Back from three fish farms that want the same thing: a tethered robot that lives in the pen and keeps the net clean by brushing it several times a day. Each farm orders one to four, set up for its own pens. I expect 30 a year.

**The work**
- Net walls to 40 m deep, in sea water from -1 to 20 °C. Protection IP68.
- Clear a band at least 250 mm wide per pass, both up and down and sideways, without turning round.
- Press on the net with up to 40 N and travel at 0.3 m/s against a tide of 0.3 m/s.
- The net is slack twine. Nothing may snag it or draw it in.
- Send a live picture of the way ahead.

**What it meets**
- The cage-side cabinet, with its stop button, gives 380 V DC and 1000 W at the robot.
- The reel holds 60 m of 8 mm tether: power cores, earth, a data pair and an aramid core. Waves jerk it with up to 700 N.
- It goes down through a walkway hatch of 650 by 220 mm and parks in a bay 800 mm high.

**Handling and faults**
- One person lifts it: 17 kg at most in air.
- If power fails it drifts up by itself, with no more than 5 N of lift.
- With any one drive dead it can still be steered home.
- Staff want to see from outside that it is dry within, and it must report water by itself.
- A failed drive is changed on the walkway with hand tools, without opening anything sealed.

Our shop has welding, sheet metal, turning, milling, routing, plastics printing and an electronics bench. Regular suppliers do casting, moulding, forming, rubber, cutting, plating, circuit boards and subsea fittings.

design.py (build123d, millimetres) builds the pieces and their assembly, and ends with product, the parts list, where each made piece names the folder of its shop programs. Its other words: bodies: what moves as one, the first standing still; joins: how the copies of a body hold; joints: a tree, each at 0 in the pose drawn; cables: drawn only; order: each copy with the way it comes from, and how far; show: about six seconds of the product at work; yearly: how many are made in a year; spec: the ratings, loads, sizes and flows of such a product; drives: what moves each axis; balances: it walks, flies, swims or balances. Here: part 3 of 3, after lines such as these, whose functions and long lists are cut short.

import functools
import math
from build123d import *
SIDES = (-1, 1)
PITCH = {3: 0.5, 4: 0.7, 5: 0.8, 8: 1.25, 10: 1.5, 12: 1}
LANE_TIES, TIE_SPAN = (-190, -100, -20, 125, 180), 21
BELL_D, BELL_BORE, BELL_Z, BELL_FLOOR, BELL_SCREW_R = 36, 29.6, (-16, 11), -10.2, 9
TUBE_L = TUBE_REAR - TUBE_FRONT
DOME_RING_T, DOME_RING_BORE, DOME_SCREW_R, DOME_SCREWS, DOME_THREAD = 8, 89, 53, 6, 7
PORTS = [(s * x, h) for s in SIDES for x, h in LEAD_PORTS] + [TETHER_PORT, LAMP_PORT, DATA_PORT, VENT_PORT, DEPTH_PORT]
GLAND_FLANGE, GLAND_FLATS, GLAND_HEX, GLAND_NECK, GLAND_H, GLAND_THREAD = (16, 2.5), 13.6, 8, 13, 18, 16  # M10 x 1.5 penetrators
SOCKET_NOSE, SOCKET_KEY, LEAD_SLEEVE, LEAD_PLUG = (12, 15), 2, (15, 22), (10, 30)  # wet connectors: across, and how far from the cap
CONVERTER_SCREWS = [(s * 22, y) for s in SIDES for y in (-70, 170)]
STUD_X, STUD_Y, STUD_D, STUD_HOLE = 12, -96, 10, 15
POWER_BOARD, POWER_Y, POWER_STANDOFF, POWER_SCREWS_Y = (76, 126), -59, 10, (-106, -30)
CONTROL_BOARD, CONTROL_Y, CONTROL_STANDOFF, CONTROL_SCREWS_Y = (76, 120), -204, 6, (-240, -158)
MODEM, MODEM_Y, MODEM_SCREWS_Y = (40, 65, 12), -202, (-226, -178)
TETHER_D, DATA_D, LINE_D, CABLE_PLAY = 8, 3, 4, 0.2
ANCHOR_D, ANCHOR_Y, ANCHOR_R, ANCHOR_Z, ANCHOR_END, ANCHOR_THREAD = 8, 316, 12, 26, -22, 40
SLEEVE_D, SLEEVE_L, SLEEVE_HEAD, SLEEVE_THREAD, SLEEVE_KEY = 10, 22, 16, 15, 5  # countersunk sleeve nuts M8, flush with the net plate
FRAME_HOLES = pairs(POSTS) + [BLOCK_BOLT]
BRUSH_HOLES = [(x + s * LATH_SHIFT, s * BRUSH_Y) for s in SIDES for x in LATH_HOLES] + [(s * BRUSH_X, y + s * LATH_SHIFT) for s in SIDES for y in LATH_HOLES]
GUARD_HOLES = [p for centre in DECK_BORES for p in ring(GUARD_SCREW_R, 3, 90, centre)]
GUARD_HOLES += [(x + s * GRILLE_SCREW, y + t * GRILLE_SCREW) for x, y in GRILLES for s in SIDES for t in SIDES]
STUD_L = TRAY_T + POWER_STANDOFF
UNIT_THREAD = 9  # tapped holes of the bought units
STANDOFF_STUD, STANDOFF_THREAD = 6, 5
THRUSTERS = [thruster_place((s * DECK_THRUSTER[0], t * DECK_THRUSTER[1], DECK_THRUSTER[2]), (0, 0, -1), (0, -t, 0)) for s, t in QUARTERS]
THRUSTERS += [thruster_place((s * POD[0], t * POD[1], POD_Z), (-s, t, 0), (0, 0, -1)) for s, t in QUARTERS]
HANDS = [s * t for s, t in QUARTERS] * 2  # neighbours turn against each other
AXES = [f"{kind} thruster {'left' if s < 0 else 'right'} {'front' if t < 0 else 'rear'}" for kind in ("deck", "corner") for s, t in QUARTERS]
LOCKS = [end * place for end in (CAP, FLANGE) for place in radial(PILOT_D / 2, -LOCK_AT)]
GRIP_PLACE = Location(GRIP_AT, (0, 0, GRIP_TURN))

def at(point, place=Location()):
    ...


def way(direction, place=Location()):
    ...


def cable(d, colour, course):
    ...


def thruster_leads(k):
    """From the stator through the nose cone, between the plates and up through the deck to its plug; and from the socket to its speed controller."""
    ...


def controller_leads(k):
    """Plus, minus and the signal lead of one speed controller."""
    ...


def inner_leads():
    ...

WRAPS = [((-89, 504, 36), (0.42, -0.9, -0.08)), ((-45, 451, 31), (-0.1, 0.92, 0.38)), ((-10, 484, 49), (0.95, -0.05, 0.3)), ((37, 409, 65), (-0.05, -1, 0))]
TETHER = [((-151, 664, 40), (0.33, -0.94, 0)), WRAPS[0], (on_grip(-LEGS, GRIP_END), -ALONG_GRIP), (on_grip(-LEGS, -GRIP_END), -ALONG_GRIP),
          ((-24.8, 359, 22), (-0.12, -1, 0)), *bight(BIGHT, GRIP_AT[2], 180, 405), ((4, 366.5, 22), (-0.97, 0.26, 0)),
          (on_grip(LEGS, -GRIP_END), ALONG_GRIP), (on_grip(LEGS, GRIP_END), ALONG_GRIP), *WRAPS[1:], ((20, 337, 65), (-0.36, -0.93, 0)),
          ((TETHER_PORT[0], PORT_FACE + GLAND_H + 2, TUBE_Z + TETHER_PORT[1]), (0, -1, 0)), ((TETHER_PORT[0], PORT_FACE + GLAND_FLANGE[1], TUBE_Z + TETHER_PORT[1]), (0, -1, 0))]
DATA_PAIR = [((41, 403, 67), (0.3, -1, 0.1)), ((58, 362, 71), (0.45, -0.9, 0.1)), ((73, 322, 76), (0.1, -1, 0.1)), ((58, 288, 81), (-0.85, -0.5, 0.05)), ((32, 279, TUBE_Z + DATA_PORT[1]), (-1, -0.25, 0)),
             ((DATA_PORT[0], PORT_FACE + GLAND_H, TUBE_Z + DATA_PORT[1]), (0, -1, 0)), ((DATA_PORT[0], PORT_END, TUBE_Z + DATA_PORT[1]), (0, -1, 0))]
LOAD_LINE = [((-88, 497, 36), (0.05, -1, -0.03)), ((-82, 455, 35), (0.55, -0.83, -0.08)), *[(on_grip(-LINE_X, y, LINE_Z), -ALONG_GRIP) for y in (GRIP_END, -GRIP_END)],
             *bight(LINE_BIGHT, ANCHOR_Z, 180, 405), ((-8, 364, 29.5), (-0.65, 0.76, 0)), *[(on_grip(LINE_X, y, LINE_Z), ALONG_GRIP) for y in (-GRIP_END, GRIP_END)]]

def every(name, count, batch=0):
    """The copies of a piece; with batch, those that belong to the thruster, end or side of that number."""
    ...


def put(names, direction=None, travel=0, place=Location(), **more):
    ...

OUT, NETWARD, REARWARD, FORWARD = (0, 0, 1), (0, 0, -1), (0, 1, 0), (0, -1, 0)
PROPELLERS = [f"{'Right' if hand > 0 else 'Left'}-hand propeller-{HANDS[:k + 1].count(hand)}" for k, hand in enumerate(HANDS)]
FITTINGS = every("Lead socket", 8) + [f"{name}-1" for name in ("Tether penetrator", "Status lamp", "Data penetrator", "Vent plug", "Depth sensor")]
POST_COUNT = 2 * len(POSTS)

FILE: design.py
def thruster_steps(k):
    n, place = k + 1, THRUSTERS[k]
    nose, tail, pad = (dict(direction=d, place=place) for d in (OUT, NETWARD, FORWARD))
    bushes, washers = every("Bush", 2, k), every("Thrust washer", 2, k)
    steps = [put(f"Duct-{n}"), put(every("Pad insert", 4, k), travel=10, **pad),
             {"group": f"motor {n}", "steps": [put(f"Motor base-{n}"), put(bushes[0], travel=8, **nose), put(bushes[1], travel=8, **tail), put(f"Stator-{n}", travel=25, **tail)]},
             put(f"@motor {n}", travel=55, **tail),
             {"group": f"rotor {n}", "steps": [put(f"Rotor-{n}"), put(f"Shaft-{n}", travel=30, **nose), put(washers[1], travel=40, **nose)]},
             put(f"@rotor {n}", travel=60, **tail), put(washers[0], travel=8, **nose), put(f"Shaft clip-{n}", (-1, 0, 0), 10, place),
             put(f"Nose cone-{n}", travel=10, **nose), put(every("Nose screw", 3, k), travel=40, **nose),
             put(PROPELLERS[k], travel=45, **tail), put(every("Propeller screw", 2, k), travel=35, **tail)]
    if k < 4:
        steps += [put(f"Thruster bracket-{n}", travel=10, **pad), put(every("Pad screw", 4, k), travel=15, **pad)]
    return {"group": f"thruster {n}", "steps": steps}


TRAY_STEPS = [put("Tray"), put(every("Heat pipe", 2), OUT, 8), put(["Converter-1", "Converter inlet-1"], OUT, 20), put(every("Tray screw", 4, 1), NETWARD, 15), put("Tray tie", in_place="tied"),
              put("Earth lug", OUT, 5), put("Earth lock washer", OUT, 5), put("Earth screw", OUT, 12),
              put("Heat sensor", OUT, 5), put("Sensor screw", OUT, 12), put("Leak probe-2", REARWARD, 6), put(every("Speed controller", 8), NETWARD, 10),
              put(every("Controller clamp", 2), NETWARD, 12), put(every("Clamp screw", 4), NETWARD, 18), put(every("Long standoff", 4), NETWARD, 8),
              {"group": "power board", "steps": [put("Power board"), put(every("Outlet", 8), NETWARD, 6)]}, put("@power board", NETWARD, 10),
              put(every("Board screw", 4), NETWARD, 8), put(every("Terminal washer", 2), NETWARD, 5), put(every("Terminal lock washer", 2), NETWARD, 5), put(every("Terminal screw", 2), NETWARD, 15), put("Modem", NETWARD, 10),
              {"group": "camera", "steps": [put("Camera carrier"), put(every("Shelf insert", 2), OUT, 8), put("Camera", FORWARD, 10), put(every("Camera screw", 4), FORWARD, 10), put("Leak probe", (1, 0, 0), 6)]},
              put("@camera", FORWARD, 25), put(every("Shelf screw", 4), OUT, 12), put(every("Short standoff", 4), OUT, 8),
              {"group": "control board", "steps": [put("Control board"), put("Blue lamp", OUT, 6)]}, put("@control board", OUT, 8), put(every("Board screw", 4, 1), OUT, 8)]
CAP_STEPS = [put("Rear cap"), put(every("Plug O-ring", 2), in_place="opened"), put(every("Port O-ring", len(PORTS)), REARWARD, 5), put(FITTINGS, REARWARD, 30),
             put("Anode", REARWARD, 20), put("Anode screw", REARWARD, 25), put("Heat bridge", FORWARD, 20), put(every("Bridge screw", 2), FORWARD, 55),
             {"group": "tray", "steps": TRAY_STEPS}, put("@tray", FORWARD, 35), put(every("Tray screw", 4), OUT, 15)]
DOME_STEPS = [put("Dome flange"), put(every("Plug O-ring", 2, 1), in_place="opened"), put("Dome O-ring", FORWARD, 5), put("Dome", FORWARD, 10), put("Dome ring", FORWARD, 55), put(every("Dome screw", DOME_SCREWS), FORWARD, 18)]
HOUSING_STEPS = [put("Main tube"), {"group": "dome end", "steps": DOME_STEPS}, put("@dome end", FORWARD, 35), {"group": "cap end", "steps": CAP_STEPS}, put("@cap end", REARWARD, TUBE_L + 45),
                 *[put(f"Lock screw-{n}", OUT, 15, place) for n, place in enumerate(LOCKS, 1)], put(every("Liner", 2), in_place="wound")]
# Each stator comes with its lead and plug: the lead is laid in the base's slot, and the plug goes through the duct's seat ahead of the motor.
# The housing is wired, shut and vacuum tested on the bench. It comes out again with the plugs, trim bars and straps off; a thruster is changed without opening it.
ORDER = [put("Deck plate"),
         *[step for k in range(4) for step in (thruster_steps(k), put(f"@thruster {k + 1}", OUT, 40))],
         put(every("Bracket bolt", 8), OUT, 30), put(every("Bracket washer", 8), NETWARD, 15), put(every("Bracket nut", 8), NETWARD, 15),
         put(every("Spacer", POST_COUNT), NETWARD, 10), put("Anchor block", NETWARD, 10),
         {"group": "net side", "steps": [put("Net plate"), put(every("Brush insert", len(BRUSH_HOLES)), OUT, 8)]}, put("@net side", NETWARD, 10),
         put([*every("Frame bolt", POST_COUNT), "Block bolt-1"], NETWARD, 65), *[put(every(f"Frame {part}", len(FRAME_HOLES)), OUT, 25) for part in ("washer", "spring", "nut")],
         put(every("Cover post", POST_COUNT), OUT, 25),
         *[step for k in range(4, 8) for step in (thruster_steps(k), put(f"@thruster {k + 1}", OUT, 40))], put(every("Corner screw", 16), NETWARD, 18),
         put(every("Lead tie", 2 * len(LANE_TIES)), in_place="tied"), put(every("Cradle", 2), OUT, 35), put(["Left float-1", "Right float-1"], OUT, 70),
         {"group": "housing", "steps": HOUSING_STEPS}, put("@housing", OUT, 90),
         put(every("Strap", 2), OUT, 65), put(every("Strap washer", 4), OUT, 10), put(every("Strap bolt", 4), OUT, 75), put(every("Strap washer", 4, 1), NETWARD, 35), put(every("Strap nut", 4), NETWARD, 35),
         put(every("Lead plug", 8), REARWARD, 30), put("Line ferrule", REARWARD, 20, GRIP_PLACE), put("Tether grip", in_place="wound"), put(every("Tether wrap", len(WRAPS)), in_place="wound"),
         {"group": "anchor", "steps": [put("Tether anchor"), put(every("Anchor nut", 2), NETWARD, 45), put(every("Anchor washer", 2), NETWARD, 40)]}, put("@anchor", OUT, 40),
         put(every("Anchor sleeve nut", 2), NETWARD, 25),
         *[step for n, side in enumerate(("Left", "Right"), 1) for step in (
             {"group": f"cover {n}", "steps": [put(f"{side} cover"), put(f"Trim float-{n}", OUT, 10), put(f"Float tie-{n}", in_place="tied")]}, put(f"@cover {n}", OUT, 80),
             {"group": f"bar {n}", "steps": [put(f"Trim bar-{n}"), put(f"Bar clip-{2 * n - 1}", REARWARD, 50), put(f"Bar clip-{2 * n}", FORWARD, 90)]}, put(f"@bar {n}", OUT, 45))],
         put(every("Cover screw", POST_COUNT - 4), OUT, 20), put(every("Clip screw", 4), OUT, 35),
         put([*every("Inlet guard", 4), *every("Window grille", 2)], NETWARD, 10), put(every("Guard screw", len(GUARD_HOLES)), NETWARD, 12), put(every("Brush", 4), NETWARD, 10), put(every("Brush screw", len(BRUSH_HOLES)), NETWARD, 45)]


def made(folder, material, finish, **more):
    return {"folder": folder, "material": material, "finish": finish, **more}


def stainless(name, finish="stainless steel"):
    return {"bought": name, "material": "stainless steel 316", "finish": finish}


def unit(name, material, finish, grams, *threads, **more):
    return {"bought": name, "material": material, "finish": finish, "grams": grams, **({"threads": list(threads)} if threads else {}), **more}


def thread(d, start, end, male=False):
    return {"male": male, "d": d, "pitch": PITCH[d], "from": list(start), "to": list(end)}


def fitting(name, finish, grams, *threads):
    return unit(name, "aluminium 6061-T6", finish, grams, thread(10, (0, 0, 0), (0, 0, -GLAND_THREAD), True), *threads)


def standoff(length, grams):
    return unit(f"brass board pillar M3, {length} high, with a stud of 6", "brass", "brass", grams,
                thread(3, (0, 0, 0), (0, 0, -STANDOFF_STUD), True), thread(3, (0, 0, length), (0, 0, length - STANDOFF_THREAD)))


def tie(size, grams):
    return unit(f"cable tie {size}, nylon, 180 N", "pa66", "black plastic", grams, flexible=True)


BLACK, ANODISED, FOAM, DARK_STEEL = "#1c1c22 plastic", "black anodised", "#c4aaa6 plastic", "blackened steel"
MOTOR = "flooded brushless outrunner motor 2814, 400 KV, 15 V 20 A, frameless"
SUPPLY = "isolated DC-DC converter 380 V to 15 V, 1000 W, 96% efficient, potted, with sealed inlet plug, input fuse and thermal cut-out"
NOSE_THREAD = (SOCKET_NOSE[0], (0, 0, GLAND_HEX), (0, 0, SOCKET_NOSE[1]))
SPIN = 3000 * 360 // 60


def spin(*turns):
    """The propellers' angles, from each thruster's turns ahead since the start."""
    return {axis: 360 * hand * turn for axis, hand, turn in zip(AXES, HANDS, turns)}


product = {
    "name": "Tethered net-brushing robot for fish farms",
    "yearly": 30,
    "pieces": {
        "Deck plate": made("deck_plate", "HDPE", BLACK),
        "Net plate": made("net_plate", "HDPE", BLACK),
        "Spacer": made("spacer", "acetal (POM)", BLACK),
        "Anchor block": made("anchor_block", "acetal (POM)", BLACK),
        "Cover post": made("cover_post", "acetal (POM)", BLACK),
        "Left cover": made("left_cover", "ASA", BLACK),
        "Right cover": made("right_cover", "ASA", BLACK),
        "Left float": made("left_float", "foam", FOAM),  # rigid closed-cell PET foam of 100 kg/m3
        "Right float": made("right_float", "foam", FOAM),
        "Trim float": made("trim_float", "foam", FOAM),
        "Trim bar": made("trim_bar", "stainless steel 316", "stainless steel"),
        "Bar clip": made("bar_clip", "PA12", BLACK),
        "Cradle": made("cradle", "HDPE", BLACK),
        "Strap": made("strap", "HDPE", BLACK),
        "Liner": made("liner", "rubber EPDM", "black rubber"),  # 40 Shore A, squeezed 17% when the ears meet
        "Inlet guard": made("inlet_guard", "PA12", BLACK),
        "Window grille": made("window_grille", "PA12", BLACK),
        "Tether anchor": made("tether_anchor", "stainless steel 316", "stainless steel"),
        "Duct": made("duct", "PA12", BLACK),
        "Nose cone": made("nose_cone", "PA12", BLACK),
        "Right-hand propeller": made("right_propeller", "PA12", BLACK),
        "Left-hand propeller": made("left_propeller", "PA12", BLACK),
        "Motor base": made("motor_base", "aluminium 6061-T6", ANODISED),
        "Shaft": made("shaft", "stainless steel 316", "stainless steel"),
        "Thruster bracket": made("thruster_bracket", "PA12", BLACK),
        "Main tube": made("main_tube", "acrylic", "clear"),
        "Rear cap": made("rear_cap", "aluminium 6061-T6", ANODISED),
        "Dome flange": made("dome_flange", "aluminium 6061-T6", ANODISED),
        "Dome ring": made("dome_ring", "aluminium 6061-T6", ANODISED),
        "Heat bridge": made("heat_bridge", "aluminium 6061-T6", "aluminium"),
        "Tray": made("tray", "aluminium 6061-T6", ANODISED),
        "Controller clamp": made("controller_clamp", "PA12", BLACK),
        "Camera carrier": made("camera_carrier", "PA12", BLACK),
        "Power board": made("power_board", "FR4", "green plastic"),
        "Control board": made("control_board", "FR4", "#5a2a30 plastic"),
        "Stator": unit(MOTOR, "potted copper and electrical steel", "#2c5a3c plastic", 68),
        "Rotor": unit(MOTOR, "coated magnets in stainless steel 316", "stainless steel", 72, *[thread(3, (0, s * BELL_SCREW_R, BELL_Z[0]), (0, s * BELL_SCREW_R, BELL_FLOOR)) for s in SIDES]),
        "Bush": unit("flanged plain bush 5 x 7 x 5, flange 11, PPS bearing compound with PTFE, free of carbon, for running under water, pv 0.8 dry", "PPS", "dark grey plastic", 0.22),
        "Thrust washer": stainless("ISO7089 M5"),
        "Shaft clip": stainless("DIN6799 4"),
        "Brush": unit("lath brush 340 x 20, soft nylon bristles 25 long", "PP", "#d8d8d0 plastic", 75),
        "Dome": unit("optical dome port 88, flange 98, rated 100 m", "acrylic", "clear", 65),
        "Plug O-ring": {"bought": "ORING 98x3.5", "material": "rubber NBR"},
        "Dome O-ring": {"bought": "ORING 85x2.5", "material": "rubber NBR"},
        "Port O-ring": {"bought": "ORING 11x1.5", "material": "rubber NBR"},
        "Lead socket": fitting("subsea bulkhead socket M10, three poles, keyed, 25 A, with wires of 1.5 mm2", ANODISED, 9, thread(*NOSE_THREAD, True)),
        "Lead plug": unit("subsea cable plug, three poles, keyed, 25 A, with locking sleeve, moulded on a lead of 3 x 1.5 mm2", "acetal (POM)", BLACK, 6, thread(*NOSE_THREAD)),
        "Tether penetrator": fitting("cable penetrator M10, sealing gland for 8 mm cable", ANODISED, 7),
        "Data penetrator": fitting("cable penetrator M10, sealing gland for 3 mm cable", ANODISED, 9),
        "Vent plug": fitting("enclosure vent and vacuum test plug M10", ANODISED, 9),
        "Depth sensor": fitting("depth and temperature sensor M10, 30 bar, I2C, 3.3 V", ANODISED, 8),
        "Status lamp": fitting("subsea LED indicator lamp M10, red, 15 V 12 mA", "#ff3030 plastic", 8),
        "Converter": unit(SUPPLY, "aluminium", "aluminium", 780,
                          *[thread(4, (x, y, 0), (x, y, UNIT_THREAD)) for x, y in CONVERTER_SCREWS], *[thread(5, (s * STUD_X, STUD_Y, -STUD_L), (s * STUD_X, STUD_Y, UNIT_THREAD + 2 - STUD_L)) for s in SIDES]),
        "Converter inlet": unit(SUPPLY, "PA6", "green plastic", 4),
        "Heat pipe": unit("heat pipe 8 x 300, flattened to 4, 50 W", "copper", "copper", 32),
        "Heat sensor": unit("thermistor NTC 10k in a ring lug M4", "copper, tinned", "tin", 1.2),
        "Earth lug": unit("crimp ring terminal 1.5 mm2, M4", "copper, tinned", "tin", 1.2),
        "Earth lock washer": unit("spring lock washer M4, DIN 127 B, 4.1 x 7.6 x 0.9", "zinc steel", "zinc steel", 0.2),
        "Terminal lock washer": unit("spring lock washer M5, DIN 127 B, 5.1 x 9.2 x 1.2", "zinc steel", "zinc steel", 0.4),
        "Anode": unit("zinc anode 16 x 12, with a hole for an M4 screw", "zinc", "zinc steel", 16),
        "Speed controller": unit("sensorless brushless speed controller, reversing, 7 to 26 V, 30 A, with current limit, DShot speed telemetry and a keyed three-pole crimp plug", "FR4 in heat-shrink sleeve", "#20408c plastic", 16),
        "Outlet": unit("XT30PW-F right-angle board socket with plug, 15 A, 30 A peak", "PA6", "yellow plastic", 2.5),
        "Modem": unit("power-line Ethernet modem with serial port, 7 to 28 V 3 W", "ABS", "dark grey plastic", 45, *[thread(3, (0, y, 0), (0, y, -UNIT_THREAD)) for y in MODEM_SCREWS_Y]),
        "Camera": unit("IP board camera 32 x 32 with M12 lens, 9 to 18 V 2 W", "FR4", "black plastic", 17),
        "Leak probe": unit("self-adhesive leak probe", "FR4", "blue plastic", 0.4),
        "Blue lamp": unit("indicator LED, round 5 mm, blue, 20 mA", "epoxy", "#4a20ff plastic", 0.3),
        "Long standoff": standoff(POWER_STANDOFF, 2.2),

        "Short standoff": standoff(CONTROL_STANDOFF, 1.4),
        "Frame spring": unit("disc spring DIN 2093 A, 10 x 5.2 x 0.5, 325 N", "stainless steel 316", "stainless steel", 0.22, flexible=True),
        "Anchor sleeve nut": unit("countersunk sleeve nut M8, 10 x 22, head 16, hexagon socket", "stainless steel 316", "stainless steel", 9, thread(ANCHOR_D, (0, 0, -SLEEVE_L), (0, 0, SLEEVE_THREAD - SLEEVE_L))),
        "Line ferrule": unit("oval press ferrule for 4 mm fibre rope, holds 3 kN", "copper, tinned", "tin", 7),
        "Tether grip": unit("serving of self-amalgamating tape, 40 long", "rubber EPDM", "black rubber", 10),
        "Tether wrap": unit("wrap of self-amalgamating tape, 13 wide", "rubber EPDM", "black rubber", 0.8),
        "Float tie": tie("3.6 x 140", 0.7),
        "Lead tie": tie("3.6 x 140", 0.7),
        "Tray tie": tie("3.6 x 300", 1.4),
        "Pad insert": stainless("INSERT M3x6"),
        "Shelf insert": {"bought": "INSERT M3x6"},
        "Brush insert": stainless("INSERT M4x6"),
        **{name: stainless(size, DARK_STEEL) for name, size in (("Cover screw", "ISO7380 M5x16"), ("Clip screw", "ISO7380 M5x30"), ("Strap bolt", "ISO4762 M5x70"))},
        **{name: stainless(size) for name, size in (
            ("Frame bolt", "ISO10642 M5x60"), ("Block bolt", "ISO10642 M5x50"), ("Strap washer", "ISO7089 M5"), ("Strap nut", "ISO7040 M5"), ("Brush screw", "ISO10642 M4x16"), ("Guard screw", "WOOD 3x10"),
            ("Frame washer", "ISO7089 M5"), ("Frame nut", "ISO7040 M5"), ("Anchor washer", "ISO7089 M8"), ("Anchor nut", "ISO4032 M8"), ("Sensor screw", "ISO7380 M4x8"),
            ("Nose screw", "ISO4762 M3x16"), ("Propeller screw", "ISO4762 M3x10"), ("Pad screw", "ISO4762 M3x12"), ("Corner screw", "ISO10642 M3x14"),
            ("Bracket bolt", "ISO4762 M5x25"), ("Bracket washer", "ISO7089 M5"), ("Bracket nut", "ISO7040 M5"), ("Lock screw", "ISO4762 M3x6"), ("Dome screw", "ISO4762 M3x14"),
            ("Anode screw", "ISO4762 M4x20"), ("Bridge screw", "ISO4762 M4x45"), ("Tray screw", "ISO7380 M4x12"), ("Earth screw", "ISO7380 M4x8"), ("Clamp screw", "ISO7380 M3x16"), ("Terminal washer", "ISO7089 M5"), ("Terminal screw", "ISO7380 M5x12"),
            ("Board screw", "ISO7380 M3x6"), ("Shelf screw", "ISO7380 M3x12"), ("Camera screw", "TAPPING 2.2x6.5"))},
    },
    "bodies": {"frame": ["Deck plate-1"], **{f"rotor {k + 1}": [*[f"{name}-{k + 1}" for name in ("Rotor", "Shaft", "Shaft clip")], PROPELLERS[k], *every("Propeller screw", 2, k)] for k in range(8)}},
    # Wet screws in aluminium (motor bases, cap, flange) are set with a sealing compound that keeps the sea out of the bare threads
    "joins": [
        *[join for k in range(8) for join in (
            *[[insert, f"Duct-{k + 1}", "press"] for insert in every("Pad insert", 4, k)], *[[bush, f"Motor base-{k + 1}", "press"] for bush in every("Bush", 2, k)],
            [f"Stator-{k + 1}", f"Motor base-{k + 1}", "glue"], [f"Shaft-{k + 1}", f"Rotor-{k + 1}", "press"], [f"Shaft clip-{k + 1}", f"Shaft-{k + 1}", "snap"])],
        *[[insert, "Net plate-1", "press"] for insert in every("Brush insert", len(BRUSH_HOLES))],
        *[[insert, "Camera carrier-1", "press"] for insert in every("Shelf insert", 2)],
        *[[outlet, "Power board-1", "solder"] for outlet in every("Outlet", 8)],
        *[[f"Bar clip-{n}", f"Trim bar-{(n + 1) // 2}", "clamp"] for n in range(1, 5)],
        *[[f"Liner-{n}", "Main tube-1", "glue"] for n in (1, 2)],
        *[[f"Float tie-{n}", f"Trim float-{n}", "tie"] for n in (1, 2)],
        *[[esc, "Tray-1", "glue"] for esc in every("Speed controller", 8)],  # heat-conducting tape
        *[[pipe, "Tray-1", "glue"] for pipe in every("Heat pipe", 2)],  # heat-conducting epoxy
        ["Leak probe-2", "Converter-1", "glue"], ["Converter inlet-1", "Converter-1", "press"], ["Blue lamp-1", "Control board-1", "solder"], ["Leak probe-1", "Camera carrier-1", "glue"],
    ],
    "joints": [{"name": axis, "type": "hinge", "on": "frame", "moves": f"rotor {k + 1}", "at": at((0, 0, 0), THRUSTERS[k]), "axis": way(OUT, THRUSTERS[k])} for k, axis in enumerate(AXES)],
    "drives": [{"joint": axis, "by": [f"Stator-{k + 1}", f"Rotor-{k + 1}"], "rated": 0.36, "peak": 0.47, "speed": SPIN} for k, axis in enumerate(AXES)],  # 0.024 N m an ampere, at 15 and 20 A
    # 380 V DC, 3 A: cage-side cabinet (stop button, contactor, fuse, insulation monitor) > tether > brown and blue cores > converter's inlet; the green core goes to the earth screw on the tray, which is bolted to the converter's case and the cap.
    #   The stop button drops the contactor, which cuts all eight drives. So does a wet leak probe: the cabinet holds it only while the control board reports "dry" over the data pair.
    # 15 V, 66 A: converter's posts > power board's shunt > eight 20 A fuses > XT30 outlets > red and black leads > speed controllers > three wires > sockets and plugs > leads of 3 x 1.5 mm2 > stators.
    #   A thruster draws 11 A for its 36 N (15 A in its windings) and 15 A at its peak (20 A, its controller's limit). Four at 36 N for travel and four pressing with 40 N in all draw 50 A.
    #   The shunt's amplifier reports the sum to the control board, which throttles all eight to hold it at 60 A; a fouled propeller shows in the speed that its controller reports.
    #   The power board's surge clamp takes what braking propellers give back.
    # 15 V, 1 A: power board's 2 A fuse and diode > red leads > control board (with a third core for the shunt's signal), modem and camera; 2200 uF carry them through a dip of 20 ms.
    #   The blue lead takes the camera's video to the modem.
    # 3.3 V, 0.3 A: control board's regulator > controller, inertial sensor, compass and humidity sensor; grey leads to the depth sensor and the tray's heat sensor, white twin leads to both leak probes.
    #   Two transistors switch 15 V to the blue lamp and, by the thin red and black leads, to the status lamp.
    # Signals: control board > eight white twin leads (DShot, both ways) > speed controllers, which stop when the frames do; control board > grey serial lead > modem > yellow data pair > tether.
    # Heat, 70 W at full power: converter and speed controllers > tray > heat pipes, which rise to the cap (0.2 K/W) > bridge (0.15) > two joints with heat paste (0.1) > cap > sea (0.15).
    #   With 1.8 K/W through the tube's wall beside that it is 0.45 K/W: the tray stands at 52 C in a sea of 20 C. The control board throttles from 70 C.
    # The motors have no brake and no encoder: the speed controllers sense the windings.
    "cables": [cable(TETHER_D, "yellow", TETHER), cable(DATA_D, "yellow", DATA_PAIR), cable(LINE_D, "yellow", LOAD_LINE),
               *[lead for k in range(8) for lead in thruster_leads(k) + controller_leads(k)], *inner_leads()],
    "order": ORDER,
    "show": [{"light": True, "seconds": 0.5},
             {"move": spin(2, 2, 2, 2, 0, 0, 0, 0), "seconds": 1.2, "steady": True},  # press the brushes on the net
             {"move": spin(5, 5, 5, 5, -3, 3, -3, 3), "seconds": 1.8, "steady": True},  # brush upward
             {"move": spin(7, 7, 7, 7, -1, 5, -5, 1), "seconds": 1.2, "steady": True},  # step aside
             {"move": spin(10, 10, 10, 10, 2, 2, -2, -2), "seconds": 1.8, "steady": True}],  # brush downward
    "balances": True,
    "spec": {"grams": 14000,
             "volts": 380, "watts": 1000, "ip": 68,
             "loads": [{"on": "Tether anchor-1", "newtons": 700, "way": way(REARWARD), "at": at((0, ANCHOR_Y + ANCHOR_R, ANCHOR_Z))}]},  # an estimate: a snatch of five times its weight
}
